**Background**

We inspect and repair closed nuclear vessels and build our own field equipment. One vessel can be entered only through a long, nearly level pipe penetration. People cannot go near the inner end. We need a tethered pipe crawler that carries two micro camera drones through the pipe, lets them fly inside and takes them back.

**Goals**

- Both drones take off wholly clear of the pipe's mouth, from a launch station that reaches at least 450 mm beyond it. The crawler stays in the pipe.
- The drones fly one at a time, each for at least 10 minutes with its own light and video, and can land where they started.
- The launch station can be levelled when the crawler has tilted up to 75 degrees either way in the round pipe.
- The crawler travels at 30 mm/s or more, and the operator sees ahead and behind.
- A dead crawler can always be brought home.

**Constraints**

- The pipe has sections of 140 and 150 mm bore. Ledges of 2 to 5 mm rise on the way in; one of 7 to 9 mm drops on the way in.
- Length at most 1,450 mm, to suit our transfer case. Mass at most 25 kg, carried by one person with both hands.
- It withstands 600 N of push from a hand rod behind it and 600 N of pull from the tether drum.
- The drum takes a 14 mm tether. Our console stands outside the radiation and supplies 24 V and at most 64 W.
- The pipe is dark, wet, gritty and radioactive enough to age electronics. Surfaces are washed down after use.
- We need three a year. This is a premium product: reliability and recovery matter more than price.

# The design

**What the pipe and the drum ask**

The 140 mm bore sets every cross-section. The load cases are the machine's own weight (20 kg, 196 N), ledges of 2 to 5 mm met going in, 600 N of push or pull, and a nose that hangs free beyond the mouth.

**Two drones in a 140 mm bore**

1. *In line, not stacked.* A drone is 130 mm long and 120 mm wide. With the lower drone's seat 38 mm above the floor line, a second drone stacked 40 mm higher would have its guards 41 mm above the pipe's centre. At 60 mm half width they need √(60² + 41²) = 73 mm of radius, and there are 70. The pads therefore stand 150 mm apart along the deck, which leaves 20 mm between the guards.

2. *Deck, roll joint, crawler, in that order.* Only the deck turns. Its furthest corner, on the relay cover, is √(60² + 25²) = 65 mm from the roll axis, and the wall of a smooth 140 mm bore comes no nearer than 66 mm. A free-hanging deck would need no motor, but its mass lies close to the axis. At 10 mm of offset and 5 degrees of tilt it rights itself with only 3.5 kg × 9.81 × 0.010 × 0.087 = 0.03 N m, too little to trust against a seal and a twisting cable.

**Keeping a long nose off the floor**

3. *Tyres under the roll unit instead of ballast.* The centre of mass is estimated 39 mm ahead of the drive shaft, so on tracks alone the machine would fall on its nose. Moving it 100 mm behind the shaft with ballast at the tail takes 20 × 139 / 255 = 11 kg, and 31 kg breaks the limit. Five pairs of tyres stand under the roll unit instead. The lowest pair is 146 mm ahead of the shaft, so the tracks keep 107/146, or 73 %, of the weight. The margin against tipping is 196 N × 0.107 m = 21 N m.

4. *An arch for ledges.* The three pairs ahead of the lowest stand 3, 1.6 and 0.6 mm higher, so a ledge is taken in stages. Eight deck tyres carry only when the nose dips: six hang 2.4 mm off the wall, and the first pair is 8 mm higher than these.

5. *Heavy tail, light nose.* Chassis, track frame and side plates are stainless 304, which washes down well and presses the belts on the wall. The deck is a 12 mm aluminium keel under a 10 mm polycarbonate plate.

**Grip and drive**

6. *Tracks, not wheels.* Driven wheels that fit here would have much the same radius as the sprockets, but only a short contact each. A belt with 330 mm between its wheels holds on both sides of a ledge. The cleats are ground to the 70 mm wall radius over their outer half.

7. *Crawl drive.* The gearmotor is 122 mm long and the side plates are 80 mm apart, so it lies lengthwise and drives the cross shaft through a 2:1 bevel pair.
   - Needed: a climb at an estimated friction of 0.7 takes 0.7 × 143 N = 100 N, or 2.3 N m at the 23.1 mm pitch radius.
   - Available: 4 N m rated, 173 N in the belts. At a friction of 0.9 the tracks slip at 129 N, before the motor stalls.
   - Gearhead: 4/2 = 2.0 N m against 2.9 rated. The 6 N m peak asks 3.0 N m, so it must stay short.
   - Bearings: 260 N of peak pull on one belt alone puts 260 × 42.5/28 = 395 N on the nearer 10 × 22 × 6 bearing. The belt's preload comes on top and has to be worked out.

8. *No worm and no brake.* The planetary and bevel gears are expected to run backward when the drum pulls a dead crawler home; this is still to be tested. A locked drive would add up to 129 N of dragging cleats.

**Levelling**

9. *Roll drive.* A 3.5 kg deck (estimate) whose centre lay at its very edge would need 3.5 × 9.81 × 0.065 = 2.2 N m; the joint is rated 2.5. The 4 N m peak asks 4/3 = 1.33 N m of a 4.5 N m gearhead. The tooth force is 1.33/0.009/cos 20° = 158 N, 12 mm from its face, where 200 N is allowed. The ratio of 246 × 3 is expected to hold the nearly balanced deck without a brake; this is still to be tested.

10. *Hollow shaft.* Two 25 × 37 × 7 bearings stand 54 mm apart. The overhanging deck's 12 N m puts about 12/0.054 = 220 N on the rear one; the front one takes the deck's 34 N of weight on top of that. The 16 mm bore passes the harness with its 14.5 mm plug. A pin in an arc slot stops the roll at 90 degrees either way.

**Getting drones off and back**

11. *Seat and funnel.* Each drone's battery tray stands in a seat 8 mm deep, over a magnet of about 0.7 N that its thrust overcomes. A latch would be one more thing to jam. Above the seat a funnel catches a landing up to 10 mm off.

12. *Eyes and radio.* Four tube cameras look forward and back, and two radio relays ride behind the pads.

**Cables and radiation**

13. The crawler's motor drivers stay in the console. Its own board, in a gasketed box, holds little more than fuses, converters and connections. Converters, drive encoder, tilt sensor, relays, cameras and drones still carry electronics that radiation ages. The deck harness twists only between a potted junction box and a plug behind the roll shaft. The tether's aramid core ends round a bollard: 600 N / 20 mm² = 30 MPa of shear in its M6 screw. Pulling 3 mm above the chassis, it could also bend the screw to 170 MPa, so this must be of class A2-70, which yields at 450.

**Making three a year**

- Nothing justifies tooling. Frames, bulkheads and blocks are milled; side plates, keel and flanges are laser-cut, and the sheet covers also folded; shafts and wheels are turned.
- Drone frames, guards, camera clamps and the board's cover are sintered PA12, which needs no mould. The cradles are printed in clear PETG.
- Bought: gearmotors, bevel gears, belts, bearings, handle, cameras, relays, lights, rotor motors, propellers and batteries.

**Assembly and service**

1. Join track frame and cross member; slide on the gear case; fit tracks and side plates.
2. Add the chassis and the roll unit's open case, while its six coupling screws can be reached.
3. Raise the drive motor between the belts; fit belt guide and push block.
4. Slide in the roll floor with motor and middle tyres, then the front bulkhead with the roll shaft.
5. Bolt on the deck with six screws, thread the harness, and fit relays, cameras and cradles.
6. Fit board, tether, hood, roll cover with handle, and drones.

For service, the drive motor comes out from below, once its lead is unplugged at the board under the hood: belt guide off, two screws out, 16 mm aft, then down.

**Check against the brief**

- 140 mm bore: met, with 2 mm at the sprocket flanges and side plates, and 1.6 mm at the deck's tyres when the deck rolls. 150 mm bore: room met, grip to be tested.
- Ledges of 2 to 5 mm going in: to be tested; estimated friction needed is 0.5 to 0.7. The 7 to 9 mm ledge coming out: to be tested, with the drum helping. A ledge that high rising inward would need the hand rod, at an estimated 190 N. That is the price of small tyres.
- Launch 450 mm beyond the mouth: met. The deck is 677 mm long, and at 450 mm the rear drone is 64 mm clear.
- Levelling 75 degrees: met, 88 in the console and 90 at the stops.
- Speed: met by calculation, 1.75 rad/s × 23.1 mm = 40 mm/s against 30.
- Flight of 10 minutes with light and video: each drone has two lamps and a camera, and 0.65 Ah / 3 A = 13 minutes from a full battery; to be tested. On the deck, dimmed lamps and camera alone draw 1.6 W / 7.4 V = 0.22 A, so the 0.15 Ah to spare lasts 40 minutes at most. The longest wait has to be worked out; beyond that the drones need a larger battery or a remote switch.
- Landing back: to be tested; 10 mm asks a careful pilot.
- View ahead: met, as nothing stands before the nose camera; how far the one LED on each front corner lights the pipe is to be tested. View behind: missed. The relay cover's roof stands 7 mm above the axis of the higher rear-looking camera, so past the deck that camera sees only the pipe's upper wall. Before release it must move to the crawler's tail, with a lamp beside it, or the operator backs out blind; how its video reaches the console, and what the lamp may draw of the 7 W left, have to be worked out. The model still lacks both this move and the lamp. The cover also hides the roll unit's spirit level, so in the pipe the tilt sensor is used.
- Length: met, 1,300 of 1,450 mm. Mass: met, 20 of 25 kg. Carrying with both hands: to be tried, with 158 N on the handle, rated 400 N, and 38 N in the rear finger pocket.
- 600 N push and pull: to be tested. Coming home dead: to be tested.
- Tether of 14 mm: met, its bush has that bore. Power: met, (1.2 + 0.9 + 0.27) A × 24 V = 57 W of 64.
- Water, grit and wash-down: motors, board and deck plugs are sealed; to be tested. The relays have no sealing rating and the drones' boards are bare: they need a rated case and a coating. Radiation: kept simple; the dose has to be asked of the buyer, and the electronics' life worked out from it.
- Cost: not costed.

design.py (build123d, millimetres) builds the pieces and their assembly, and ends with product, the parts list, where each made piece names the folder of its shop programs. Its other words: bodies: what moves as one, the first standing still; joins: how the copies of a body hold; joints: a tree, each at 0 in the pose drawn; loose: taken away before the rest moves; stops: copies that meet at the end of a range; couples: gears, screws, belts and cables; rolls: how it runs on the floor; cables: drawn only; order: each copy with the way it comes from, and how far; show: about six seconds of the product at work; along: threaded on before the wire is fixed; yearly: how many are made in a year; spec: the ratings, loads, sizes and flows of such a product; drives: what moves each axis; tools: tool points with their payload. Part 1 of 4:

FILE: design.py
"""Tethered pipe crawler that carries two micro drones through a 140 mm penetration.

From the nose: launch deck with relay, roll correction unit, crawler. The pieces of a unit share its datum on the floor:
the deck's ahead of the nose, the roll unit's under its front face, the crawler's under the drive shaft.
"""
import functools
import math

from build123d import *


UP, DOWN, AFT, FORE, FAR, NEAR = (0, 0, 1), (0, 0, -1), (1, 0, 0), (-1, 0, 0), (0, 1, 0), (0, -1, 0)
SIDES = (-1, 1)  # near, far
PITCH = {1.4: 0.3, 2: 0.4, 3: 0.5, 4: 0.7, 5: 0.8, 6: 1.0}
CLEARANCE = {1.4: 1.6, 2: 2.4, 3: 3.4, 4: 4.5, 5: 5.5, 6: 6.6}
CAP_HEAD = {2: 3.8, 3: 5.5, 4: 7, 5: 8.5, 6: 10}  # ISO 4762
COUNTERBORE = {3: 6.5, 4: 8, 5: 10, 6: 11}
PRESS, PIN_PRESS, SLIP, LEAD_IN = 0.01, 0.025, 0.02, 0.4  # bearing rings, dowels, sliding fits, chamfers
B625, B6900, B6803, B6805 = (5, 16, 5), (10, 22, 6), (17, 26, 5), (25, 37, 7)  # bearings: bore, outside, width
DOWEL_SLOT = 1.5  # the second dowel of a pair stands in a slot that is so much longer than wide

AXIS_Z = 60  # roll axis, the middle of the 130 mm envelope
ROLL_X, CRAWLER_X = 699, 935
PIPE_R, PIPE_Z = 70, 64  # the penetration's wall, and its centre while the tracks stand in it

# ---- Crawler ----
BELT_PITCH, BELT_TEETH, WHEEL_TEETH, BELT_W, BELT_Y = 5, 160, 29, 15, 21  # HTD 800-5M-15
PITCH_R = WHEEL_TEETH * BELT_PITCH / (2 * math.pi)
WHEEL_R, GROOVE_R, GROOVE_DEPTH, GROOVE_FLARE, TIP_R = PITCH_R - 0.57, 1.6, 2.2, 10, 0.5  # HTD 5M groove
BELT_TOOTH_R, BELT_TOOTH_H, BELT_ROOT_R, BELT_BACK = 1.49, 2.06, 0.43, 2.5  # HTD 5M tooth; the back has a high-grip facing
TOOTH_FACE, RELIEF_R, GROOVE_PHASE = 14.5, WHEEL_R - GROOVE_DEPTH - 0.3, 90  # a relief parts the teeth from the flange
SHAFT_Z, CLEAT_T = 31, 4
IDLER_TEETH = 27  # the belt rises to it, so that the body rocks on the last rollers and keeps its grip as the middle tyres climb
IDLER_RISE = (WHEEL_TEETH - IDLER_TEETH) * BELT_PITCH / (2 * math.pi)
IDLER_X = (BELT_TEETH - (WHEEL_TEETH + IDLER_TEETH) / 2) * BELT_PITCH / 2
WHEEL_Y, WHEEL_W, FLANGE_T, FLANGE_R, WASHER_SINK = 20.5, 16, 1.5, 24, 4
WHEEL_OUT = WHEEL_Y + WHEEL_W + FLANGE_T
DISC_Y, DISC_R, DISC_PCD = WHEEL_Y - 1.5, 26.5, 30  # the pipe's wall pushes the belts inward
GUIDE_END, GUIDE_Z, GUIDE_SINK = 301, (4, 14), 5.5
PLATE_Y, PLATE_T, PLATE_X, PLATE_Z, PLATE_NICKS = 40, 8, (-16, 347), (16, 52), (60, 206)
PLATE_OUT = PLATE_Y + PLATE_T
WINDOW_X, WINDOW_Z, SLOT_X, SLOT_W = (259, 302), (21, 40), (310, 343), 8.5
AXLE_FLATS, FLATS_Y, BEARING_FLOAT = 8, PLATE_Y - 0.5, 0.2
SPACER_D, SPACER_T = 13.5, PLATE_Y - WHEEL_OUT
ROLLER_D, ROLLER_Y, ROLLER_W, PIN_D, PIN_PLAY, PIN_HEAD_Y = 22, 21.5, 15, 8, 0.16, 24
ROLLER_Z = SHAFT_Z - WHEEL_R + BELT_TOOTH_H + ROLLER_D / 2
ROLLER_XS = [41 + 63 * k for k in range(4)]
BELT_SLOPE = IDLER_RISE / (IDLER_X - ROLLER_XS[-1])
FRAME_X, FRAME_Z, STEM_HALF, FRAME_WALL, TUNNEL_END, TUNNEL_HALF = (41, 287), (34, 49), 19.5, 3.5, 188, 25
RIB_XS, RIB_T, REAR_BAY_X, WING_BAYS = (105, 166, 222), 16, 246, ((77, 133), (147, TUNNEL_END), (207, 233))
CROSS_X, CROSS_END, CROSS_HALF, CROSS_SINK, CROSS_STEP = (195, 213), 300, 12, 10, (240, 23)  # step: x, top of the tail
DRIVE_Y, DRIVE_D, DRIVE_L, DRIVE_PILOT, DRIVE_SHAFT, DRIVE_PCD = -3.5, 32, 122, 19, 8, 26  # 32 mm planetary gearmotor
MOUNT_T, MOUNT_HALF, MOUNT_PITCH, MOUNT_PIN_DEPTH, PILOT_SINK = 6, 14.5, (9, 22), 7, 2.5  # pitch: from the motor's axis
MOUNT_X, MOUNT_SHOULDER, MOUNT_TOP_HALF = FRAME_X[0], 9, 5  # its top is narrowed to slide in the frame's stem
MOTOR_X = MOUNT_X + MOUNT_T
CASE_Y, CASE_R, CASE_SKID, CASE_BORE, CASE_LIP = (-18, 15), 27.5, (-12, 21), 49, 17  # gear case
CASE_BEARING_Y = DISC_Y - SPACER_T - B6900[2]
LID_T, LID_CORNER, CORD, CORD_GROOVE = 3, 6, 1.5, (2, 1.15)  # O-ring 46 x 1.5; groove: width, depth
LID_SPIGOT = CASE_Y[1] - CASE_BEARING_Y
BEVEL_M, BEVEL_TEETH, BEVEL_FACE, BEVEL_HUB_Y = 1.5, (15, 30), 8, -7.5
BEVEL_BEARING_X, BEVEL_BORE_X = 25, 14  # the pinion's own bearing, and the end of the bore that it runs in
LUG_R, LUG_W, LUG_L = 11.2, 6, MOUNT_X - BEVEL_BEARING_X - B6803[2]  # the motor mount's two stops for that bearing
MOTOR_KEY_W, MOTOR_KEY_L, MOTOR_KEY_DEPTH, MOTOR_KEY_X = 2, 10, 1.2, 32  # DIN 6885 A 2 x 2 x 10
KEY_W, KEY_DEPTH, KEY_L, KEY_Y, BEVEL_KEY_L, BEVEL_KEY_Y = 3, 1.8, 12, 26, 16, 1.5  # DIN 6885 A 3 x 3
CHASSIS_X, CHASSIS_HALF, CHEEK_Z, CHASSIS_UNDER, CHASSIS_TOP = (-33, 329), 51.5, 57, 65, 78
CHEEK_HOLE, CHEEK_HOLE_D = (325, 61), 2.5  # x, z
CHANNEL_HALF, CHASSIS_SKIN, CHASSIS_BAYS = 43.5, 4, ((49, 97), (113, 158), (174, 214), (240, 272))  # pockets from below
SIDE_BAYS = (((1, 41), 18), ((240, 323), 21))  # x, and half the pad between them: over the gear case and under the clamp
THIN, THICK = 1.0, 1.5  # sheet; each is bent at a radius of its own thickness
HOOD_X, HOOD_HALF, HOOD_TOP, HOOD_SCREW_Y = (-31, 327), 41, 109, 47
HOOD_SLOT_XS, HOOD_HOLE_X = [-3 + 78 * k for k in range(5)], 34
HOOD_PROFILE = [(-CHASSIS_HALF, CHASSIS_TOP + THIN), (-HOOD_HALF, CHASSIS_TOP + THIN), (-HOOD_HALF, HOOD_TOP),
                (HOOD_HALF, HOOD_TOP), (HOOD_HALF, CHASSIS_TOP + THIN), (CHASSIS_HALF, CHASSIS_TOP + THIN)]
TETHER_D, TETHER_Z = 14, (CHASSIS_TOP + HOOD_TOP) / 2
BUSH_D, BUSH_SQUEEZE, BOLLARD, BOLLARD_D, BOLLARD_H = 20, 0.5, (232, 20), 12, 11
CLAMP_X, CLAMP_L, CLAMP_HALF, CLAMP_T, CLAMP_SINK = 301, 56, 38, TETHER_Z - CHASSIS_TOP, 8.5  # it closes the hood's end
CLAMP_BOSS_HALF, CLAMP_BOSS_H, CLAMP_SEAM = 21, 2, (1, 3)  # its top stands flush in the hood; seam: ahead, beside
CLAMP_HOLES = [(x, y) for x in (-21, 21) for y in (-15, 15)]
PUSH_TOP, PUSH_KNEE, PUSH_END, PUSH_UNDER, PUSH_R = CHASSIS_UNDER, 364, 383, 35, 32
TONGUE_HALF, TONGUE_UNDER, SKIRT_HALF, SKIRT_X, SKIRT_Z = 16.5, 40, 37, 365, 13  # the skirt's back and lower edge
GRIP_L, GRIP_W, GRIP_DEPTH = 68, 14, 10
GRIP_X = SKIRT_X + GRIP_W / 2
GUARD_SKEW = THICK * math.tan(math.radians(22.5))
GUARD_PROFILE = [(CHASSIS_X[1] + 1, PUSH_TOP + THICK), (PUSH_KNEE + GUARD_SKEW, PUSH_TOP + THICK),
                 (PUSH_END + THICK, PUSH_TOP - (PUSH_END - PUSH_KNEE) + GUARD_SKEW), (PUSH_END + THICK, PUSH_UNDER)]
GUARD_WAY = Vector(-1, 0, -1).normalized()
BOARD_X, BOARD_L, BOARD_W, BOARD_T, BOARD_LIFT = 75, 100, 72, 1.6, 5
BOARD_HOLES = [(x, y) for x in (-30, 30) for y in (-31, 31)]
BOARD_PLUGS = {"tether": (1, -6), "drive": (1, 25.5), "roll": (1, -31.5), "deck": (-1, -3.5), "angle": (-1, -21)}  # end, y
BOX_X, BOX_HALF, BOX_TOP, BOX_WALL, BOX_END, BOX_EAR = (0, 160), 39, 106, 2, 11, (8, 3)  # the board's cover
GASKET_T, GASKET_SQUEEZE, ENTRY_T, ENTRY_HALF, ENTRY_TOP, ENTRY_SQUEEZE = 2, 0.6, 8, 34, 102, 1.5  # foam
SEAL_WASHER, SEAL_SINK_D, VENT_X, VENT_HOLE, VENT_D = (6.7, 11, 1), 12, 30, 4, 10  # bonded seal M6: bore, outside, thickness
ENTRY_XS = (BOX_X[0] + BOX_END / 2, BOX_X[1] - BOX_END / 2)
ENTRIES = {"tether": (-4, 91, TETHER_D), "drive": (22, 88, 5), "roll": (-25, 88, 7), "deck": (-3.5, 88, 7), "angle": (-18, 88, 3)}  # y, z, cable
MOTOR_WAY, ROLL_WAY, HOOD_TIE = ((183, 3), 24, 10), ((254, 0), 30, 14), (184, -33)  # slots that pass a plug: middle, length, width
TIE_XS, TIE_Z, TIE_FOOT, TIE_REACH, TIE_LIFT, TIE_BORE = (47, 218), 34, 2, 11, 6.5, 9.4

ROLLER_AXES = [(x, ROLLER_Z) for x in ROLLER_XS]
FRAME_SCREWS = [(x, 44.5) for x in (70, 140, 200, 277)]  # x, z in the side plates
FRAME_DOWELS = [(x, 44.5) for x in (58, 240)]
CROSS_SCREW, CROSS_BOLTS, GUIDE_SCREWS = (sum(CROSS_X) / 2, 22), [(204, 0), (232, 0)], [(218, 0), (294, 0)]
PLATE_SCREWS = FRAME_SCREWS + [CROSS_SCREW]
DISC_SCREWS = [(DISC_PCD / 2 * math.cos(k * math.tau / 3), DISC_PCD / 2 * math.sin(k * math.tau / 3)) for k in range(3)]
DRIVE_HOLES = [(y * DRIVE_PCD / 8 ** 0.5, z * DRIVE_PCD / 8 ** 0.5) for y in SIDES for z in SIDES]
MOTOR_SCREWS = [(MOUNT_X, DRIVE_Y + y, SHAFT_Z + z) for y, z in DRIVE_HOLES]
MOUNT_SCREWS = [(DRIVE_Y + y * MOUNT_PITCH[0], SHAFT_Z - MOUNT_PITCH[1]) for y in SIDES]  # y, z; under the motor, where a key reaches them
MOUNT_DOWELS = [(DRIVE_Y, SHAFT_Z + z * MOUNT_PITCH[1]) for z in SIDES]  # the lower one runs on into the belt guide
LID_HOLES = [(x * (CASE_R - LID_CORNER), y * (CASE_R - LID_CORNER)) for x, y in ((-1, -1), (1, -1), (1, 1))]  # aft, down from the shaft
STEM_SCREWS, CASE_SCREWS, PUSH_SCREWS = [(x, 0) for x in RIB_XS], [(-20, 0), (20, 0)], [(295, 0), (309, 0)]
CHASSIS_SCREWS, CHASSIS_SINK = STEM_SCREWS + CASE_SCREWS + PUSH_SCREWS, 6.5
SEALED_SCREWS = [(x, y) for x, y in CHASSIS_SCREWS if BOX_X[0] < x < BOX_X[1]]  # in the floor of the board's box
HOOD_SCREWS = [(x, s * HOOD_SCREW_Y) for s in SIDES for x in (*HOOD_SLOT_XS, HOOD_HOLE_X)]
CLAMP_SCREWS = [(CLAMP_X + x, y) for x, y in CLAMP_HOLES]
BOARD_SCREWS = [(BOARD_X + x, y) for x, y in BOARD_HOLES]
BOX_SCREWS = [(x, s * 33) for x in (BOX_X[0] - BOX_EAR[0] / 2, BOX_X[1] + BOX_EAR[0] / 2) for s in SIDES]
DUCT_SCREWS = [(-15, s * 26) for s in SIDES]
GUARD_SCREWS = [Vector((PUSH_KNEE + PUSH_END) / 2, s * 25, PUSH_TOP - (PUSH_END - PUSH_KNEE) / 2) for s in SIDES]
LEG_SCREWS = [(s * 10, z) for s in SIDES for z in (47, 58)]  # y, z in the gear case
NECK_SCREWS = [(s * 14, (CHASSIS_UNDER + CHASSIS_TOP) / 2) for s in SIDES]  # take the pull of the overhanging deck

# ---- Roll correction unit ----
BULKHEAD_T, REAR_X, BODY_UNDER, REAR_TOP = 12, (185, 203), 21, 77
BULKHEAD_SHOULDER, BULKHEAD_TOP, BULKHEAD_TOP_HALF = 81, 99, 33
WALL_TOP, WALL_WINDOW_X, WALL_WINDOW_Z, WALL_PORT_X = 68, 144, (37, 55), (39, 53)
NOTCH_LAND = 9  # bulkhead left under the wall screws
FLOOR_X, FLOOR_Z, FLANGE_NOTCH, GEAR_TROUGH = BULKHEAD_T + 0.5, (25, 34), (22, 31), ((53, 81), 14, 3)  # x, half width, depth
FLOOR_PIN_SINK, CARRIER_PIN_SINK = 8, 6.5  # the dowels' seats in front bulkhead and floor
HOUSING_D, HOUSING_L, HOUSING_FLANGE, HOUSING_PCD = 46, 66, (62, 6), 54
FRONT_BEARING_X, SEAL_W, SEAL_D, SEAT_PRESS, SEAT_RELIEF = 5, 4, 28, 0.02, 0.1  # N7 seats in aluminium
ROLL_SLEEVE_D, ROLL_SLEEVE_L = 28.8, HOUSING_L - FRONT_BEARING_X - 2 * B6805[2]
HUB_X, HUB_D, HUB_PCD, SPIGOT_D, CABLE_BORE = (-8, -2), 44, 35, 24, 16
GEAR_M, GEAR_TEETH, PINION_TEETH, GEAR_W, GEAR_HUB, BACKLASH = 1, 54, 18, 8, 6, 0.08
GEAR_END = HOUSING_L + GEAR_HUB + GEAR_W
NUT_D, NUT_T, NUT_PITCH, NUT_SET_ANGLE, ROLL_SHAFT_END = 38, 9, 1.5, 45, 92  # KMK 5 lock nut, M25 x 1.5
GEAR_KEY_W, GEAR_KEY_L, GEAR_KEY_DEPTH, GEAR_KEY_X = 4, 10, 2.5, 72  # DIN 6885 A 4 x 4 x 10
PINION_X, PINION_W, PINION_L, PINION_HUB, PINION_BORE, PINION_SET = GEAR_END + 1, 10, 17, 14, 6, 13.5  # teeth next to the carrier
PINION_ANGLE, GEAR_CENTRES = 50, GEAR_M * (GEAR_TEETH + PINION_TEETH) / 2
PINION_Y = GEAR_CENTRES * math.sin(math.radians(PINION_ANGLE))
PINION_Z = AXIS_Z + GEAR_CENTRES * math.cos(math.radians(PINION_ANGLE))
CARRIER_X, ROLL_MOTOR_L, NUT_WAY = (82, 88), 82, NUT_D + 3  # the gearmotor has the drive's 32 mm flange
POT_BUSH, POT_NUT, POT_SINK = (10, 6), (13, 2), (20, 3)  # M10 x 0.75 bush, its nut and the nut's recess: across, long
SOCKET_Y, SOCKET_Z, SOCKET_D, SOCKET_HEX, SOCKET_L, SOCKET_NUT_T = 10, 88, 12, 15, 10, 3  # M12 x 1 bulkhead socket of the harness
SOCKET_EAR, HARNESS_PLUG = (3, 11, 96), (14.5, 40, 8)  # ear: thickness, half width, top; plug: across, long, thread
ROLL_RANGE, STOP_R, STOP_D, STOP_DEPTH = 90, 34, 5, 4
COVER_X, COVER_TOP, COVER_TOP_HALF, COVER_SHOULDER, COVER_UNDER = (17, 182), 107, 35, 84, 57
COVER_T = 2  # it carries the handle
COVER_HALF = PLATE_OUT + COVER_T
COVER_PROFILE = [(-COVER_HALF, COVER_UNDER), (-COVER_HALF, COVER_SHOULDER), (-COVER_TOP_HALF, COVER_TOP),
                 (COVER_TOP_HALF, COVER_TOP), (COVER_HALF, COVER_SHOULDER), (COVER_HALF, COVER_UNDER)]
HANDLE_X, HANDLE_PITCH, HANDLE_FOOT, HANDLE_PLATE_Z = 97, 148, 5, (COVER_TOP - COVER_T - 3, COVER_TOP - COVER_T)
MID_X, MID_PITCH, MID_Z = 64, 26, 12  # the lowest pair runs with the tracks, on a floor and in the pipe
MID_RISES = (3, 1.6, 0.6, 0, 2)  # an arch that takes a step in stages, each the smaller the more weight its pair lifts
MID_AXLES = [(MID_X + MID_PITCH * k, MID_Z + rise) for k, rise in enumerate(MID_RISES, -2)]  # x, z
BLOCK_X, BLOCK_HALF, BLOCK_UNDER, BLOCK_SINK = (MID_X - 62, MID_X + 62), 16, 6.5, 11
WELL_XS, WELL_Y, WELL_DEPTH = ((29, 73), (107, 125)), 31, 4.5
TYRE_WAY_HALF, TYRE_WAY_TOP = 32, 29  # in the front bulkhead, over the first pair
DUCT_X, DUCT_HALF, DUCT_TOP, DUCT_WALL = (-57, -24), 34, 100, 3  # from the crawler's datum

WALL_SCREWS = [(s * (PLATE_Y + PLATE_T / 2), z) for s in SIDES for z in (28.5, 62)]  # y, z
FLOOR_SCREWS = [(x, 28) for x in (26, 170)]  # x, z
FLOOR_DOWELS = [(s * 35.5, sum(FLOOR_Z) / 2) for s in SIDES]  # y, z
COVER_SCREWS = [(27 + 72 * k, 62) for k in range(3)]
CARRIER_SCREWS, CARRIER_DOWELS = [[(sum(CARRIER_X) / 2, y) for y in ys] for ys in ((-35.5, -17, 17, 35.5), (-26, 26))]
BLOCK_SCREWS = [(46, 0), (103, 0)]  # between the axles
HOUSING_SCREWS = [(y * HOUSING_PCD / 8 ** 0.5, z * HOUSING_PCD / 8 ** 0.5) for y in SIDES for z in SIDES]  # about the axis
HUB_SCREWS = [(HUB_PCD / 2 * math.cos(k * math.pi / 3), HUB_PCD / 2 * math.sin(k * math.pi / 3)) for k in range(6)]
ROLL_HOLES = [p for s in SIDES for p in ((s * DRIVE_PCD / 2, 0), (0, s * DRIVE_PCD / 2))]
ROLL_MOTOR_SCREWS = [(y - PINION_Y, PINION_Z + z) for y, z in ROLL_HOLES]
LEVEL_SCREWS = [(BULKHEAD_T / 2, s * 28) for s in SIDES]
HANDLE_SCREWS = [(HANDLE_X + s * HANDLE_PITCH / 2, 0) for s in SIDES]

# ---- Deck ----
KEEL_Z, DECK_TOP, DECK_HALF, DECK_END, NOSE_X, NOSE_R = (14, 26), 36, 51, 648, 55, 21
DECK_CORNER, DECK_BEVEL, BEVEL_L = 80, 25, 18  # the strips follow the bevel of the front corners
DECK_SINK, ARCH_DEPTH, SLEEVE_D = 4, 8, 6  # counterbores and wheel arches from below; sleeves take the screws' clamping
POCKET_DEPTH, MIDDLE_POCKETS, SIDE_POCKETS, REBATE = 6, ((100, 436), (482, 534)), ((148, 222), (290, 360)), (368, 43)  # from below
KEEL_WINDOWS = ((100, 222), (242, 372))  # a light nose keeps the weight on the tracks
HEAD_T, HEAD_R, HEAD_TOP = 10, 51, 108  # the deck's bulkhead
HEAD_X = ROLL_X + HUB_X[0] - HEAD_T
KEEL_HALF, KEEL_TAIL_HALF, AXLE_Y, NOSE_ARM_T = 18, 40, 27, 5
TYRE_D, TYRE_W, TYRE_GAP, TYRE_SPACER_L, TYRE_SEAT, AXLE_Z = 24, 13, 1, 8, B625[1] - 0.1, 21
NOSE_TYRE, TYRE_XS, NOSE_ARM_SCREW = (36, 29), (66, 120, 270), (53, 20)
GUSSET_T, GUSSET_L, GUSSET_H, GUSSET_FOOT, GUSSET_ZS = 8, 30, 54, 21, (16, 36)
GUSSET_Y = KEEL_TAIL_HALF - GUSSET_T / 2
LED_PITCH, LED_COUNT, STRIP_T = 50 / 3, 18, 0.5
CAMERA_D, CAMERA_L, CAMERA_PLUG = 14, 46, 12
CAMERAS = [(50, 64, -1, 27), (85, 87, 1, 13), (447, 85, -1, 12), (471, 113, 1, 33)]  # clamp's x, z; way it looks; lens ahead of clamp
SADDLE_L, SADDLE_HALF, SADDLE_UNDER, SADDLE_LEG, SADDLE_SCREW, PINCH_Y, PINCH_GAP, CAP_SEAT = 14, 18, 9.5, 21, 15.5, 12.5, 1, 6
POST_Y, POST_T = 11, 6
SADDLE_PAIR, DECK_LEVEL_X = 7, 142  # between the last saddle's two screws on each side; the deck's own spirit level
RELAY_X, RELAY_Y, RELAY_W, RELAY_H = (522, 642), 29.5, 39, 47
RELAY_L, RELAY_TOP = RELAY_X[1] - RELAY_X[0], DECK_TOP + RELAY_H
RELAY_HOLES, RELAY_SOCKET = (18, 102), (-8, 8)  # screws from its front face
RELAY_PORT_Y, RELAY_PORT_Z = 11, 40  # two M8 x 1 sockets in parallel in its rear face
PLUG_D, PLUG_L, PLUG_THREAD, PLUG_LEG, PLUG_DROOP = 10, 21, 5, 26, 30  # angled M8 plug; its leg points inward and so far down
PLUG_X = RELAY_X[1] + PLUG_L - PLUG_D / 2
JUNCTION_X, JUNCTION_HALF, JUNCTION_TOP, JUNCTION_GLAND = (650, 676), 30, 44, 670
JUNCTION_LEADS = {"relay": (PLUG_X, 11), "lamps": (654, 26), "inner": (670, 15), "middle": (670, 21), "outer": (670, 27)}  # x, y on each side
LEAD_BOSS = (5.6, 3)  # each lead is moulded into a boss: across, high
STRAP_X, STRAP_L, STRAP_T, STRAP_UNDER, STRAP_HOLES = 588, 36, 2, 64, [(-13, 5), (13, 5)]
TIE_BLOCK_L, TIE_BLOCK_HALF, TIE_BLOCK_SINK = 56, 10, 27
SHELL_X, SHELL_HALF, SHELL_TOP, SHELL_TOP_HALF, SHELL_SHOULDER, SHELL_UNDER = (568, 695), 55, 120, 25, 84, 34
SHELL_NOTCH = (600, 91)  # x, z
SHELL_PROFILE = [(-SHELL_HALF, SHELL_UNDER), (-SHELL_HALF, SHELL_SHOULDER), (-SHELL_TOP_HALF, SHELL_TOP),
                 (SHELL_TOP_HALF, SHELL_TOP), (SHELL_HALF, SHELL_SHOULDER), (SHELL_HALF, SHELL_UNDER)]
BRACKET_X, BRACKET_HALF, BRACKET_SINK, SENSOR_X, SENSOR_H, SENSOR_GLAND = 586, 15, 5, 611, 12, 48
PAD_XS, CRADLE_L, CRADLE_H, CRADLE_FLOOR, CRADLE_WALL = (193, 343), 66, 20, 2, 2
SEAT_PLAY, SEAT_H, CAPTURE = 0.6, 8, 10  # round the drone's tray; its upright wall; the funnel's flare to each side
MAGNET, MAGNET_GAP, KEEPER, GLUE_PLAY = (5, 1), 0.8, (8, 0.5), 0.3  # 0.7 N on the tray's keeper, two thirds of the drone's weight
CRADLE_HOLES = [(x, y) for x in (-29, 29) for y in (-22, 22)]
WARMER, WARMER_Y, WARMER_Z, WARMER_PAD_T = (16, 5, 3), -57.5, 59, 2  # the lens barrel sinks 0.5 into the pad
LED_PLUG, LED_PLUG_X, LEAD_Y, CLIP_XS = (24, 7, 5), 551, 49.3, (440, 580)  # plug and leads lie in the rebate, clear of the pipe's steps
WARMER_PLUG = (625, -39)  # on the near relay, under the cover
DECK_TIE_XS, BUNDLE_TIE_XS, DECK_TIE_Y, CAMERA_TIE_X = (402, 447), (266, 277), -35, 60

OUTRIGGERS = [(90, 30), (232, 35), (382, 35), (472, 35)]
DECK_SCREWS = [(56, 0), (545, 0), *[(x, s * y) for x, y in OUTRIGGERS for s in SIDES]]
POST_SCREWS = [(x, s * POST_Y) for s in SIDES for x, *_ in CAMERAS]
SADDLE_SCREWS = [(x + u, z - SADDLE_SCREW) for n, (x, z, *_) in enumerate(CAMERAS, 1) for u in ((-SADDLE_PAIR / 2, SADDLE_PAIR / 2) if n == 4 else (0,))]
DECK_LEVEL_SCREWS = [(DECK_LEVEL_X, y) for _, y in LEVEL_SCREWS]
CRADLE_SCREWS = [(pad + x, y) for pad in PAD_XS for x, y in CRADLE_HOLES]
RELAY_SCREWS = [(RELAY_X[0] + x, s * RELAY_Y) for s in SIDES for x in RELAY_HOLES]
TIE_BLOCK_SCREWS = [(STRAP_X + s * 22, 0) for s in SIDES]
STRAP_SCREWS = [(STRAP_X + x, s * y) for s in SIDES for x, y in STRAP_HOLES]
KEEL_SCREWS = [(s * 14, sum(KEEL_Z) / 2) for s in SIDES]  # y, z
GUSSET_SCREWS = [(s * GUSSET_Y, KEEL_Z[1] + z) for s in SIDES for z in GUSSET_ZS]
GUSSET_FOOT_SCREWS = [(HEAD_X - GUSSET_FOOT, s * GUSSET_Y) for s in SIDES]
BRACKET_SCREWS = [(HEAD_X + HEAD_T / 2, s * 8) for s in SIDES]
SHELL_SCREWS = [(x, s * 10) for x in (593, 629) for s in SIDES] + [(688, 0)]
JUNCTION_SCREWS = [(654, s * 19) for s in SIDES]
SENSOR_SCREWS = [(SENSOR_X + s * 14, 0) for s in SIDES]

# ---- Drone: origin under the middle of its battery, camera toward -y ----
ROTOR_X, ROTOR_Y, PROP_R, RING_R, RING_WALL, RING_Z = 35, 29, 25.5, 30, 2.8, (22, 27)
ROTORS = [(x * ROTOR_X, y * ROTOR_Y) for x in SIDES for y in SIDES]
POD_R, POD_Z, BELL_Z, PROP_Z, MOTOR_HOLE_R, LEAD_Z = 8.5, (34, 37), (25, 30.8), 20, 3.3, 32.6  # 1103 motor: three M1.4 on 6.6
MOTOR_HOLES = [(MOTOR_HOLE_R * math.sin(k * 2 * math.pi / 3), MOTOR_HOLE_R * math.cos(k * 2 * math.pi / 3)) for k in range(3)]
SPINE_UNDER, SPINE_HALF, SPINE_END, SPINE_TOP, SPINE_ROOF = 28, 9, 52, 39.2, 37.7
CANOPY_STAR = [(17, 4), (18, 10), (23.5, 17.5), (21.5, 19.5), (14, 17), (9.5, 21), (6, 30)]  # a quarter of the canopy that flows into the arms
CANOPY_RINGS = [(0.9, SPINE_UNDER + 0.5), (0.98, 33), (1, 36), (0.93, 38), (0.75, 39.4), (0.45, 40)]  # scale, z
TAIL_HALF, TAIL_Y, TAIL_Z, TAIL_SCREW = 4, (39, 53), (38, 39.5), (0, 45)
LAMP, LAMP_X, BUMPER_Y = (12, 4.5, 1), 52, -60
SPREADER_T, SPREADER_W, SPREADER_END = 0.5, 12, -16  # under each front ring
LAMP_Y = BUMPER_Y + LAMP[2] + 0.5  # its back; its face lies behind the bumper's
SPREADER_PROFILE = [(SPREADER_END, RING_Z[0] - SPREADER_T), (LAMP_Y, RING_Z[0] - SPREADER_T), (LAMP_Y, RING_Z[1])]
LUG_SCREWS = [(s * x, 0) for s in SIDES for x in (16, 21.5)]
PEGS, PEG_D, PEG_H, PEG_PLAY = [(ROTOR_X - RING_R + RING_WALL / 2, s * ROTOR_Y) for s in SIDES], 2.4, 4, 0.45  # set each ring to its rotor
CELL, TRAY_T, TRAY_FLOOR, EAR_T = (22, 58, 15), 1, 1.3, 1.5  # the floor parts the keeper from the cell
XT30, XT30_NOSE, XT30_Y = (10.2, 8, 5.2), (8, 5, 3.4), 46  # each half of the battery's plug, and where they part
ANTENNA, ANTENNA_Y = (4, 20, 0.4), 25
PRINT_PLAY, CATCH, CATCH_ARM = 0.3, 0.8, 8
TRAY_HALF = (CELL[0] / 2 + PRINT_PLAY + TRAY_T, CELL[1] / 2 + 2.5)
TRAY_TOP = TRAY_FLOOR + CELL[2] + PRINT_PLAY + TRAY_T
FC_SIZE, FC_Z, FC_HOLES = 25, (32, 33.6), [(x * 10, y * 10) for x in SIDES for y in SIDES]  # 20 x 20 pattern
EYE_Y, EYE_Z, EYE_SIZE, EYE_SCREW = (-52, -41), 31, 14, (-46, 32.5)
SEAT_Z = DECK_TOP + CRADLE_FLOOR


# ---- Features ----
def level(z):
    return Plane.XY.offset(z)


def across(x):
    return Plane.YZ.offset(x)


def along(y):
    return Plane.XZ.offset(-y)


def at(point, way):
    """A place whose z axis points along way."""
    way = Vector(way)
    return Plane(point, x_dir=(0, 1, 0) if abs(way.X) > 0.5 else (1, 0, 0), z_dir=way).location


def on_z(z, points):
    return [(x, y, z) for x, y in points]


def on_y(y, points):
    return [(x, y, z) for x, z in points]


def on_x(x, points, z0=0):
    return [(x, y, z0 + z) for y, z in points]


def block(x, y, z, mode=Mode.ADD):
    """A box between two values of x, y and z; one number stands for plus and minus."""
    spans = [v if isinstance(v, tuple) else (-v, v) for v in (x, y, z)]
    with Locations(tuple(sum(v) / 2 for v in spans)):
        Box(*(abs(b - a) for a, b in spans), mode=mode)


def oblong(u, v, radius=0, mode=Mode.ADD):
    """A rectangle between two values of each of a sketch's axes."""
    u, v = [w if isinstance(w, tuple) else (-w, w) for w in (u, v)]
    with Locations((sum(u) / 2, sum(v) / 2)):
        size = abs(u[1] - u[0]), abs(v[1] - v[0])
        RectangleRounded(*size, radius, mode=mode) if radius else Rectangle(*size, mode=mode)


def rod(points, way, d, length, mode=Mode.ADD):
    with Locations(*[at(p, way) for p in points]):
        Cylinder(d / 2, length, align=(Align.CENTER, Align.CENTER, Align.MIN), mode=mode)


def taper(points, way, d0, d1, length, mode=Mode.SUBTRACT):
    with Locations(*[at(p, way) for p in points]):
        Cone(d0 / 2, d1 / 2, length, align=(Align.CENTER, Align.CENTER, Align.MIN), mode=mode)


def drill(points, way, d, depth, blind=False):
    rod(points, way, d, depth, Mode.SUBTRACT)
    if blind:
        taper([Vector(p) + Vector(way) * depth for p in points], way, d, 0, 0.3 * d)


def clear(points, way, size, depth):
    drill(points, way, CLEARANCE[size], depth)


def tap(points, way, size, depth, blind=True):
    drill(points, way, size, depth)
    if blind:
        drill(points, way, size - PITCH[size], depth + 2 * PITCH[size], blind=True)


def counterbore(points, way, size, depth, sink):
    clear(points, way, size, depth)
    drill(points, way, COUNTERBORE[size], sink)


def countersink(points, way, size, depth):
    """For ISO 10642 heads."""
    clear(points, way, size, depth)
    taper(points, way, 2.24 * size, 0, 1.12 * size)


def dowel_seats(pair, way, d, depth, blind=False):
    """A reamed hole and, in line with it, a slot."""
    first, second = map(Vector, pair)
    drill([first], way, d + SLIP, depth, blind)
    with BuildSketch(Plane(second, x_dir=second - first, z_dir=way)) as slot:
        SlotCenterToCenter(DOWEL_SLOT, d + SLIP)
    extrude(slot.sketch, depth, dir=way, mode=Mode.SUBTRACT)


def cable_ways(z, depth, beyond=0):
    """The slots for the motors' leads; the roll motor's may run on aft."""
    (x, y), length, width = ROLL_WAY
    with BuildSketch(level(z)) as slots:
        with Locations(MOTOR_WAY[0]):
            SlotOverall(*MOTOR_WAY[1:], rotation=90)
        with Locations((x + beyond / 2, y)):
            SlotOverall(length + beyond, width)
    extrude(slots.sketch, -depth, mode=Mode.SUBTRACT)


def turned(*profile):
    """Revolves the corners (radius, z) about z."""
    with BuildSketch(Plane.XZ) as half:
        Polygon(*profile, align=None)
    revolve(half.sketch, Axis.Z)


def round_off(sketch, corners):
    """Fillets the corners (u, v, radius) of a sketch."""
    for u, v, radius in corners:
        fillet(sketch.vertices().sort_by_distance((u, v, 0))[0], radius)


def mirrored(half):
    """An outline that is symmetric about its first axis, from one half."""
    return [*half, *[(u, -v) for u, v in reversed(half)]]


def bent(plane, profile, t):
    """The section of a bent sheet that lies to the right of the profile's corners."""
    points = [Vector(p) for p in profile]
    ways = [(b - a).normalized() for a, b in zip(points, points[1:])]
    rights = [Vector(w.Y, -w.X) for w in ways]
    inner = [p + (a + b) * (t / (1 + a.dot(b))) for p, a, b in zip(points, rights[:1] + rights, rights + rights[-1:])]
    with BuildSketch(plane) as section:
        Polygon(*inner, *reversed(points), align=None)
        for p, q, a, b in zip(points[1:], inner[1:], ways, ways[1:]):
            outside, inside = (p, q) if a.cross(b).Z < 0 else (q, p)
            round_off(section, [(outside.X, outside.Y, 2 * t), (inside.X, inside.Y, t)])
    return section.sketch


def flank(module, teeth, backlash):
    """One involute flank of a tooth, 20 degrees, root to tip: (radius, angle from the tooth's middle)."""
    pitch = module * teeth / 2
    base, root, tip = pitch * math.cos(math.radians(20)), pitch - 1.25 * module, pitch + module
    involute = lambda r: math.tan(a := math.acos(min(base / r, 1))) - a
    half = (math.pi * module / 2 - backlash) / (2 * pitch) + involute(pitch)
    start = max(base, root)
    radii = [root] * (root < base) + [start + (tip - start) * k / 4 for k in range(5)]
    return [(r, half - involute(r)) for r in radii]


def gear_outline(plane, teeth):
    side = flank(GEAR_M, teeth, BACKLASH)
    tooth = [(r, -a) for r, a in side] + side[::-1]
    with BuildSketch(plane) as outline:
        Polygon(*[(r * math.cos(t), r * math.sin(t)) for k in range(teeth) for r, a in tooth for t in [a + 2 * math.pi * k / teeth]], align=None)
    return outline.sketch


def bevel_teeth(teeth, mate, start):
    """Root cone and straight teeth of a bevel gear about z, its apex at the origin."""
    cone, reach = math.atan2(teeth, mate), BEVEL_M * math.hypot(teeth, mate) / 2
    back, small = reach * math.tan(cone), 1 - BEVEL_FACE / reach
    spot = lambda u, v: Vector(u * math.cos(cone), v, reach / math.cos(cone) - u * math.sin(cone))
    side = flank(BEVEL_M, 2 * back / BEVEL_M, 0.15)
    side[0] = (side[0][0] - 0.3, side[0][1])
    heel = [spot(r * math.cos(a), r * math.sin(a)) for r, a in [(r, -a) for r, a in side] + side[::-1]]
    tooth = Solid.make_loft([Wire.make_polygon(heel), Wire.make_polygon([p * small for p in heel])], ruled=True)
    root = spot(back - 1.25 * BEVEL_M, 0)
    turned((0, root.Z * small - 0.2), (root.X * small - 0.4, root.Z * small - 0.2), (root.X * small, root.Z * small), (root.X, root.Z),
           (root.X - 0.6, root.Z + 0.8), (0, root.Z + 0.8))
    with PolarLocations(0, teeth, start_angle=start):
        add(tooth)
    return root.Z


def belt_teeth(teeth, start, smaller=0):
    """The toothed rim of a wheel, with a groove at the angle start: round roots, flared flanks and rounded tips."""
    tip = WHEEL_R - smaller
    flare, centre = math.radians(GROOVE_FLARE), tip - GROOVE_DEPTH + GROOVE_R
    foot = Vector(centre - GROOVE_R * math.sin(flare), GROOVE_R * math.cos(flare))
    mouth = foot + Vector(math.cos(flare), math.sin(flare)) * GROOVE_DEPTH
    with BuildSketch() as groove:
        with BuildLine():
            ThreePointArc(foot, (centre - GROOVE_R, 0), (foot.X, -foot.Y))
            Polyline(foot, mouth, (mouth.X, -mouth.Y), (foot.X, -foot.Y))
        make_face()
    with BuildSketch() as rim:
        Circle(tip)
        with PolarLocations(0, teeth, start_angle=start):
            add(groove.sketch, mode=Mode.SUBTRACT)
        fillet([v for v in rim.vertices() if abs(Vector(v).length - tip) < 0.001], TIP_R)
        Circle(RELIEF_R - smaller - 1, mode=Mode.SUBTRACT)
    extrude(rim.sketch, TOOTH_FACE, dir=UP)


def keyway(bore, width, depth, z):
    """The hub's keyway, toward +x, for a square key that lies depth in its shaft."""
    block((0, bore / 2 + width - depth + 0.2), width / 2, z, Mode.SUBTRACT)


# ---- Standard parts ----
def hex_socket(z, size, depth):
    with BuildSketch(level(z)) as socket:
        RegularPolygon(0.35 * size, 6, major_radius=False)
    extrude(socket.sketch, -depth, mode=Mode.SUBTRACT)


def make_cap_screw(size, length, head=None):
    with BuildPart() as screw:
        turned((0, -length), (size / 2, -length), (size / 2, 0), (CAP_HEAD[size] / 2, 0), (CAP_HEAD[size] / 2, head or size), (0, head or size))
        hex_socket(head or size, size, 0.55 * size)
    return screw.part


def make_button_screw(size, length):
    r, h = 0.95 * size, 0.55 * size
    with BuildPart() as screw:
        turned((0, -length), (size / 2, -length), (size / 2, 0), (r, 0), (r, 0.15 * h), (0.9 * r, 0.4 * h), (0.41 * r, h), (0, h))
        hex_socket(h, 0.8 * size, 0.35 * size)
    return screw.part


def make_flanged_screw(size, length):
    """ISO 7380-2."""
    with BuildPart() as screw:
        add(make_button_screw(size, length))
        rod([(0, 0, 0)], UP, 2.35 * size, 0.19 * size)
    return screw.part


def make_pan_screw(size, length):
    r, h = 0.95 * size, 0.8 * size
    with BuildPart() as screw:
        turned((0, -length), (size / 2, -length), (size / 2, 0), (r, 0), (r, 0.5 * h), (0.65 * r, h), (0, h))
    return screw.part


def make_flat_screw(size, length):
    with BuildPart() as screw:
        turned((0, -length), (size / 2, -length), (size / 2, -0.62 * size), (1.12 * size, 0), (0, 0))
        hex_socket(0, 0.85 * size, 0.4 * size)
    return screw.part


def make_set_screw(size, length):
    with BuildPart() as screw:
        rod([(0, 0, 0)], DOWN, size, length)
        hex_socket(0, 0.7 * size, 0.45 * size)
    return screw.part


def make_hex(across_flats, height, bore=0, shank=(0, 0)):
    with BuildPart() as part:
        with BuildSketch():
            RegularPolygon(across_flats / 2, 6, major_radius=False)
        extrude(amount=height)
        drill([(0, 0, 0)], UP, bore, height) if bore else rod([(0, 0, 0)], DOWN, *shank)
    return part.part


def make_ring(bore, outside, height, z=0):
    with BuildPart() as ring:
        rod([(0, 0, z)], UP, outside, height)
        if bore:
            drill([(0, 0, z)], UP, bore, height)
    return ring.part


def make_bearing(bore, outside, width):
    """Inner and outer ring."""
    race = bore + 0.32 * (outside - bore)
    return make_ring(bore, race, width), make_ring(race + 0.6, outside, width)


def make_o_ring(bore, cord):
    with BuildPart() as ring:
        Torus((bore + cord) / 2, cord / 2)
    return ring.part


def make_clinch_nut():
    with BuildPart() as nut:
        turned((2, -0.9), (2.7, -0.9), (2.7, 0), (3.95, 0), (3.95, 2), (2, 2))
    return nut.part


def make_key(width, length):
    with BuildPart() as key:
        with BuildSketch():
            SlotOverall(length, width)
        extrude(amount=width)
    return key.part


def make_gearmotor(d, length, pilot, shaft, holes):
    """The case: front face on z = 0, body toward -z."""
    with BuildPart() as case:
        turned((0, -length), (d / 2 - 2, -length), (d / 2 - 2, 12 - length), (d / 2 - 0.5, 12 - length), (d / 2 - 0.5, -0.42 * length),
               (d / 2, -0.42 * length), (d / 2, 0), (pilot / 2, 0), (pilot / 2, 2), (0, 2))
        drill([(0, 0, 2)], DOWN, shaft + 0.06, 12)
        drill([(0, 0, -6)], DOWN, shaft + 4.2, 4)
        drill(on_z(0, holes), DOWN, 3, 6)
    return case.part


def make_output_shaft(d, length):
    """With a flat 0.5 deep toward +y."""
    with BuildPart() as shaft:
        rod([(0, 0, -9.9)], UP, d - SLIP, length + 9.9)
        block(d, (d / 2 - 0.5, d), (length - 13, length), Mode.SUBTRACT)
    return shaft.part


def make_keyed_output_shaft():
    with BuildPart() as shaft:
        rod([(0, 0, -9.9)], UP, DRIVE_SHAFT - SLIP, 21 + 9.9)
        rod([(0, 0, -9.9)], UP, DRIVE_SHAFT + 4, 3.8)  # the planet carrier, by which the gearhead holds its shaft
        with BuildSketch(along(MOTOR_KEY_DEPTH - DRIVE_SHAFT / 2)):
            with Locations((0, MOTOR_X - MOTOR_KEY_X)):
                SlotOverall(MOTOR_KEY_L, MOTOR_KEY_W, rotation=90)
        extrude(amount=MOTOR_KEY_W, mode=Mode.SUBTRACT)
    return shaft.part


def make_cable_tie(play=0):
    """The cable runs along x, beside the mount's screw."""
    with BuildPart() as tie:
        rod([(-1.5 - play, TIE_REACH, TIE_LIFT)], AFT, TIE_BORE + 2 + 2 * play, 3 + 2 * play)
        drill([(-2, TIE_REACH, TIE_LIFT)], AFT, TIE_BORE - 2 * play, 4)
    return tie.part


def make_tie_mount():
    with BuildPart() as mount:
        block(5, (-4, TIE_REACH + 4), (0, TIE_FOOT))
        add(make_cable_tie(0.05), mode=Mode.SUBTRACT)
        clear([(0, 0, 0)], UP, 3, TIE_FOOT)
    return mount.part


# ---- Crawler ----
def belt_loop(r):
    """The belt's outline at the radius r about the sprocket."""
    small, lean = r - IDLER_RISE, math.atan(BELT_SLOPE)
    top, foot = [(IDLER_X + small * math.sin(lean), s * small * math.cos(lean)) for s in (1, -1)]
    with BuildSketch() as loop:
        with BuildLine():
            Polyline((0, r), (ROLLER_XS[-1], r), top)  # the return run mirrors the lower one
            ThreePointArc(top, (IDLER_X + small, 0), foot)
            Polyline(foot, (ROLLER_XS[-1], -r), (0, -r))
            ThreePointArc((0, -r), (-r, 0), (0, r))
        make_face()
    return loop.sketch


def belt_place(way):
    """Takes a tooth from the sprocket's +x to its place so far along the belt, counted aft from the sprocket's top."""
    wrap = IDLER_TEETH * BELT_PITCH / 2
    back = 2 * IDLER_X + wrap - way
    if IDLER_X <= way <= IDLER_X + wrap:
        return Pos(IDLER_X, 0) * Rot(Z=90 - 180 * (way - IDLER_X) / wrap) * Pos(-IDLER_RISE, 0)
    if back < 0:
        return Rot(Z=math.degrees(back / PITCH_R) - 90)
    x, s = (way, 1) if way < IDLER_X else (back, -1)
    slope = BELT_SLOPE if x > ROLLER_XS[-1] else 0
    return Pos(x, s * (WHEEL_R - slope * (x - ROLLER_XS[-1]))) * Rot(Z=s * math.degrees(math.atan2(1, slope))) * Pos(-WHEEL_R, 0)


def make_track_belt():
    """Toothed belt with high-grip cleats; their inner half stands on a floor, their outer half is ground to the pipe's wall."""
    places = [belt_place(k * BELT_PITCH) for k in range(BELT_TEETH)]
    outside, inside = belt_loop(WHEEL_R + BELT_BACK), belt_loop(WHEEL_R)
    with BuildSketch() as tooth:
        root = WHEEL_R + SLIP  # just within the back
        with Locations((WHEEL_R - BELT_TOOTH_H + 2, 0)):
            SlotOverall(4, 2 * BELT_TOOTH_R)
        oblong((root, WHEEL_R + 2), BELT_TOOTH_R + 0.7)
        round_off(tooth, [(root, s * BELT_TOOTH_R, BELT_ROOT_R) for s in SIDES])
    with BuildPart() as belt:
        with BuildSketch():
            add(outside)
            add(inside, mode=Mode.SUBTRACT)
            with Locations(*places):
                add(tooth.sketch)
        extrude(amount=BELT_W)
        with BuildSketch(Plane.XZ, mode=Mode.PRIVATE) as cleat:
            oblong((WHEEL_R + BELT_BACK - 0.5, SHAFT_Z), (0, BELT_W))
            with Locations((SHAFT_Z - PIPE_Z, -BELT_Y)):
                Circle(PIPE_R, mode=Mode.INTERSECT)
        lug = extrude(cleat.sketch, CLEAT_T / 2, both=True, mode=Mode.PRIVATE)
        with Locations(*places[::2]):  # over every second tooth
            add(lug)
    return belt.part


def wheel_rim(smaller=0):
    """The outside of sprocket and idler under their teeth; the flange is bevelled to clear the pipe."""
    relief, flange = RELIEF_R - smaller, FLANGE_R - smaller
    return (relief, 0), (relief, WHEEL_W), (flange, WHEEL_W), (flange, WHEEL_W + FLANGE_T - 1), (flange - 1, WHEEL_W + FLANGE_T)


def make_sprocket():
    r, end = B6900[0] / 2, WHEEL_W + FLANGE_T
    with BuildPart() as wheel:
        turned((r + LEAD_IN, 0), *wheel_rim(), (7.5, end), (7.5, end - WASHER_SINK), (r, end - WASHER_SINK), (r, LEAD_IN))
        belt_teeth(WHEEL_TEETH, GROOVE_PHASE)
        keyway(2 * r, KEY_W, KEY_DEPTH, (0, end))
    return wheel.part


def make_idler():
    r, w, end = (B6900[1] - PRESS) / 2, B6900[2], WHEEL_W + FLANGE_T
    with BuildPart() as wheel:
        turned((r + LEAD_IN, 0), *wheel_rim(IDLER_RISE), (r + LEAD_IN, end), (r, end - LEAD_IN),
               (r, end - w), (9, end - w), (9, w), (r, w), (r, LEAD_IN))
        belt_teeth(IDLER_TEETH, GROOVE_PHASE, IDLER_RISE)
        tap(on_z(0, DISC_SCREWS), UP, 3, 6)
    return wheel.part


def make_sprocket_flange():
    """Clamped in the shaft's stack; its notch passes the keys."""
    with BuildPart() as flange:
        with BuildSketch():
            Circle(DISC_R)
            Circle(B6900[0] / 2 + 0.15, mode=Mode.SUBTRACT)
            oblong((0, B6900[0] / 2 + KEY_W - KEY_DEPTH + 0.5), KEY_W / 2 + 0.25, mode=Mode.SUBTRACT)
        extrude(amount=WHEEL_Y - DISC_Y)
    return flange.part


def make_idler_flange():
    with BuildPart() as flange:
        rod([(0, 0, 0)], UP, 2 * DISC_R, WHEEL_Y - DISC_Y)
        drill([(0, 0, 0)], UP, B6900[1] + 1, WHEEL_Y - DISC_Y)
        clear(on_z(0, DISC_SCREWS), UP, 3, WHEEL_Y - DISC_Y)
    return flange.part


def make_drive_shaft():
    """Along z, which points to the far side; the screw in each end clamps its stack against the collar."""
    r, end = (B6900[0] - SLIP) / 2, WHEEL_OUT - WASHER_SINK - 0.5
    with BuildPart() as shaft:
        turned((0, -end), (r - LEAD_IN, -end), (r, LEAD_IN - end), (r, -CASE_BEARING_Y), (SPACER_D / 2, -CASE_BEARING_Y), (SPACER_D / 2, BEVEL_HUB_Y),
               (r, BEVEL_HUB_Y), (r, end - LEAD_IN), (r - LEAD_IN, end), (0, end))
        with BuildSketch(across(B6900[0] / 2 - KEY_DEPTH)):
            for y, length in ((-KEY_Y, KEY_L), (BEVEL_KEY_Y, BEVEL_KEY_L), (KEY_Y, KEY_L)):
                with Locations((0, y)):
                    SlotOverall(length, KEY_W, rotation=90)
        extrude(amount=KEY_W, mode=Mode.SUBTRACT)
        for s in SIDES:
            tap([(0, 0, s * end)], (0, 0, -s), 4, 7.5)
    return shaft.part


def make_idler_axle():
    r, end = (B6900[0] - SLIP) / 2, PLATE_OUT - 0.5
    half = [(7, WHEEL_Y), (r, WHEEL_Y), (r, end - LEAD_IN), (r - LEAD_IN, end), (0, end)]
    with BuildPart() as axle:
        turned(*mirrored(half))
        for s in SIDES:
            for face in SIDES:
                block(r, (face * AXLE_FLATS / 2, face * 7), (s * FLATS_Y, s * end), Mode.SUBTRACT)
            tap([(0, 0, s * end)], (0, 0, -s), 5, 12)
    return axle.part


def make_bearing_spacer():
    return make_ring(B6900[0] + 0.2, SPACER_D, SPACER_T)

def make_idler_sleeve():
    return make_ring(B6900[0] + 0.2, SPACER_D, WHEEL_W + FLANGE_T - 2 * B6900[2])


def make_bevel_wheel():
    """Its nose bears on the inner ring of the lid's bearing."""
    hub, nose = BEVEL_HUB_Y - DRIVE_Y, CASE_BEARING_Y - DRIVE_Y
    with BuildPart() as wheel:
        root = bevel_teeth(*BEVEL_TEETH[::-1], 180 / BEVEL_TEETH[1])
        rod([(0, 0, hub)], UP, 20, root - hub)
        rod([(0, 0, root)], UP, SPACER_D, nose - root)
        drill([(0, 0, hub)], UP, B6900[0], nose - hub)
        keyway(B6900[0], KEY_W, KEY_DEPTH, (hub, nose))
    return wheel.part


def make_bevel_pinion():
    """Its ground hub runs in a bearing close behind the teeth, and stays there when the gearmotor's keyed shaft is drawn out."""
    with BuildPart() as pinion:
        root = bevel_teeth(*BEVEL_TEETH, 0)
        rod([(0, 0, root + 0.5)], UP, 19, BEVEL_BEARING_X - 0.5 - root)
        rod([(0, 0, BEVEL_BEARING_X)], UP, B6803[0] + PRESS, MOUNT_X - 1.5 - BEVEL_BEARING_X)
        drill([(0, 0, 0)], UP, DRIVE_SHAFT, MOUNT_X)
        block(MOTOR_KEY_W / 2, (MOTOR_KEY_DEPTH - MOTOR_KEY_W - DRIVE_SHAFT / 2 - 0.2, 0), (0, MOUNT_X), Mode.SUBTRACT)
        taper([(0, 0, MOUNT_X - 1.5)], DOWN, DRIVE_SHAFT + 2 * LEAD_IN, DRIVE_SHAFT - 2 * LEAD_IN, 2 * LEAD_IN)
    return pinion.part


def make_track_roller():
    """Along z from the inner face; its hub reaches the side plate."""
    r, bore, seat, end = ROLLER_D / 2, PIN_D / 2, PIN_HEAD_Y - ROLLER_Y + 0.2, PLATE_Y - ROLLER_Y - 0.2
    with BuildPart() as roller:
        turned((6.5, 0), (r - 1, 0), (r, 1), (r, ROLLER_W - 1), (r - 1, ROLLER_W), (7, ROLLER_W), (7, end), (bore, end), (bore, seat), (6.5, seat))
    return roller.part


def make_roller_pin():
    """Along z from under its head."""
    r, end = (PIN_D - PIN_PLAY) / 2, PLATE_Y - PIN_HEAD_Y
    with BuildPart() as pin:
        turned((0, -2), (6, -2), (6, 0), (r, 0), (r, end - LEAD_IN), (r - LEAD_IN, end), (0, end))
        tap([(0, 0, end)], DOWN, 4, 10)
    return pin.part


def make_side_plate_near():
    (x0, x1), (z0, z1), out = PLATE_X, PLATE_Z, -PLATE_OUT
    with BuildPart() as plate:
        with BuildSketch(along(-PLATE_Y)) as outline:
            oblong(PLATE_X, PLATE_Z)
            round_off(outline, [(x0, z0, 15), (x0, z1, 19), (x1, z0, 14), (x1, z1, 14)])
            oblong(WINDOW_X, WINDOW_Z, 3, Mode.SUBTRACT)
            with Locations((sum(SLOT_X) / 2, SHAFT_Z)):
                SlotOverall(SLOT_X[1] - SLOT_X[0], SLOT_W, mode=Mode.SUBTRACT)
            with Locations(*[(x, z0) for x in PLATE_NICKS]):
                Circle(1.5, mode=Mode.SUBTRACT)
        extrude(amount=PLATE_T)
        countersink(on_y(out, PLATE_SCREWS + ROLLER_AXES), FAR, 4, PLATE_T)
        dowel_seats(on_y(out, FRAME_DOWELS), FAR, 4, PLATE_T)
        tap(on_y(out, [(x, TIE_Z) for x in TIE_XS]), FAR, 3, PLATE_T, blind=False)
        clear([(x1, out + PLATE_T / 2, SHAFT_Z)], FORE, 4, 8)  # lets the tap reach the tensioner's thread
        tap([(WINDOW_X[1], out + PLATE_T / 2, SHAFT_Z)], AFT, 4, 12, blind=False)
    return plate.part


def make_side_plate_far():
    return mirror(make_side_plate_near(), Plane.XZ)


def make_track_frame():
    """A ribbed shell, open below; its front bears on the gear case, and the motor slides aft in it and drops out."""
    (x0, x1), (z0, z1), inside = FRAME_X, FRAME_Z, STEM_HALF - FRAME_WALL
    with BuildPart() as frame:
        block(FRAME_X, PLATE_Y, FRAME_Z)
        block(FRAME_X, STEM_HALF, (z1, CHASSIS_UNDER))
        with BuildSketch(level(z0)):  # the motor's tunnel, room for the roll motor's lead, and bays between the side screws
            oblong((x0 - 10, TUNNEL_END), TUNNEL_HALF, 6.5)
            oblong((REAR_BAY_X, x1 + 10), TUNNEL_HALF, 6.5)
            for x in WING_BAYS:
                for s in SIDES:
                    oblong(x, (s * CROSS_HALF, s * (PLATE_Y - FRAME_WALL)), 6.5)
        extrude(amount=z1 - z0 - FRAME_WALL, mode=Mode.SUBTRACT)
        with BuildSketch(level(z0)):  # the ribs clear the motor
            oblong((x0 - 10, TUNNEL_END), inside, 6.5)
        extrude(amount=z1 - z0, mode=Mode.SUBTRACT)
        with BuildSketch(level(z0)):  # the stem's bays
            for x in ((x0 - 10, RIB_XS[0] - RIB_T / 2), (RIB_XS[0] + RIB_T / 2, RIB_XS[1] - RIB_T / 2), (REAR_BAY_X, x1 + 10)):
                oblong(x, inside, 6.5)
        extrude(amount=CHASSIS_UNDER - z0 - FRAME_WALL, mode=Mode.SUBTRACT)
        cable_ways(CHASSIS_UNDER, CHASSIS_UNDER - z0, beyond=13)
        tap(on_z(CHASSIS_UNDER, STEM_SCREWS), DOWN, 6, 11)
        tap(on_z(z0, CROSS_BOLTS), UP, 5, 11.5)
        for s in SIDES:
            tap(on_y(s * PLATE_Y, FRAME_SCREWS), (0, -s, 0), 4, 10)
            drill(on_y(s * PLATE_Y, FRAME_DOWELS), (0, -s, 0), 4 - PIN_PRESS, 9, blind=True)
    return frame.part


def make_gear_case():
    """Holds the bevel pair in grease, with the seats of both its shafts; the roll unit is screwed to its front."""
    x0, z0, mouth = CHASSIS_X[0], SHAFT_Z - CASE_R, [(0, CASE_Y[1], SHAFT_Z)]
    floor, neck = [(0, -CASE_BEARING_Y, SHAFT_Z)], [(MOUNT_X, DRIVE_Y, SHAFT_Z)]
    with BuildPart() as case:
        with BuildSketch(along(CASE_Y[1])):
            Polygon((x0, CASE_SKID[1]), (CASE_SKID[0], z0), (MOUNT_X, z0), (MOUNT_X, CHASSIS_UNDER), (x0, CHASSIS_UNDER), align=None)
        extrude(amount=CASE_Y[1] - CASE_Y[0])
        drill(mouth, NEAR, CASE_BORE, CASE_Y[1] + CASE_BEARING_Y)
        drill(floor, NEAR, B6900[1] - PRESS, B6900[2] + BEARING_FLOAT)
        drill(mouth, NEAR, CASE_LIP, CASE_Y[1] - CASE_Y[0])
        drill(neck, FORE, B6803[1] + SLIP, MOUNT_X - BEVEL_BORE_X)
        for seat, way, d in ((mouth, NEAR, CASE_BORE), (floor, NEAR, B6900[1]), (neck, FORE, B6803[1])):
            taper(seat, way, d + 2 * LEAD_IN, d - 2 * LEAD_IN, 2 * LEAD_IN)
        tap([(x, CASE_Y[1], SHAFT_Z - down) for x, down in LID_HOLES], NEAR, 3, 8)
        tap(on_x(MOUNT_X, MOUNT_SCREWS), FORE, 4, 11.2)
        dowel_seats(on_x(MOUNT_X, MOUNT_DOWELS), FORE, 4, MOUNT_PIN_DEPTH + 1, blind=True)
        tap(on_z(CHASSIS_UNDER, CASE_SCREWS), DOWN, 6, 11)
        tap(on_x(x0, LEG_SCREWS), AFT, 5, 8.5)
    return case.part


def make_gear_lid():
    """Along z from the end of its spigot; the bevel pair thrusts the shaft against its bearing."""
    r, seat, c, (width, depth) = CASE_BORE / 2 - SLIP, (B6900[1] - PRESS) / 2, LEAD_IN, CORD_GROOVE
    root, land = CASE_BORE / 2 - depth, (LID_SPIGOT - width) / 2
    with BuildPart() as lid:
        with BuildSketch(level(LID_SPIGOT)) as outline:
            oblong(CASE_R, CASE_R)
            round_off(outline, [(-CASE_R, CASE_R, CASE_R), *[(x * 2, y * 2, LID_CORNER) for x, y in LID_HOLES]])
        extrude(amount=LID_T)
        turned((0, 0), (r - c, 0), (r, c), (r, land), (root, land), (root, land + width), (r, land + width), (r, LID_SPIGOT), (0, LID_SPIGOT))
        drill([(0, 0, 0)], UP, 2 * seat, B6900[2])
        taper([(0, 0, 0)], UP, 2 * (seat + c), 2 * (seat - c), 2 * c)
        drill([(0, 0, 0)], UP, CASE_LIP, LID_SPIGOT + LID_T)
        countersink(on_z(LID_SPIGOT + LID_T, LID_HOLES), DOWN, 3, LID_T)
    return lid.part
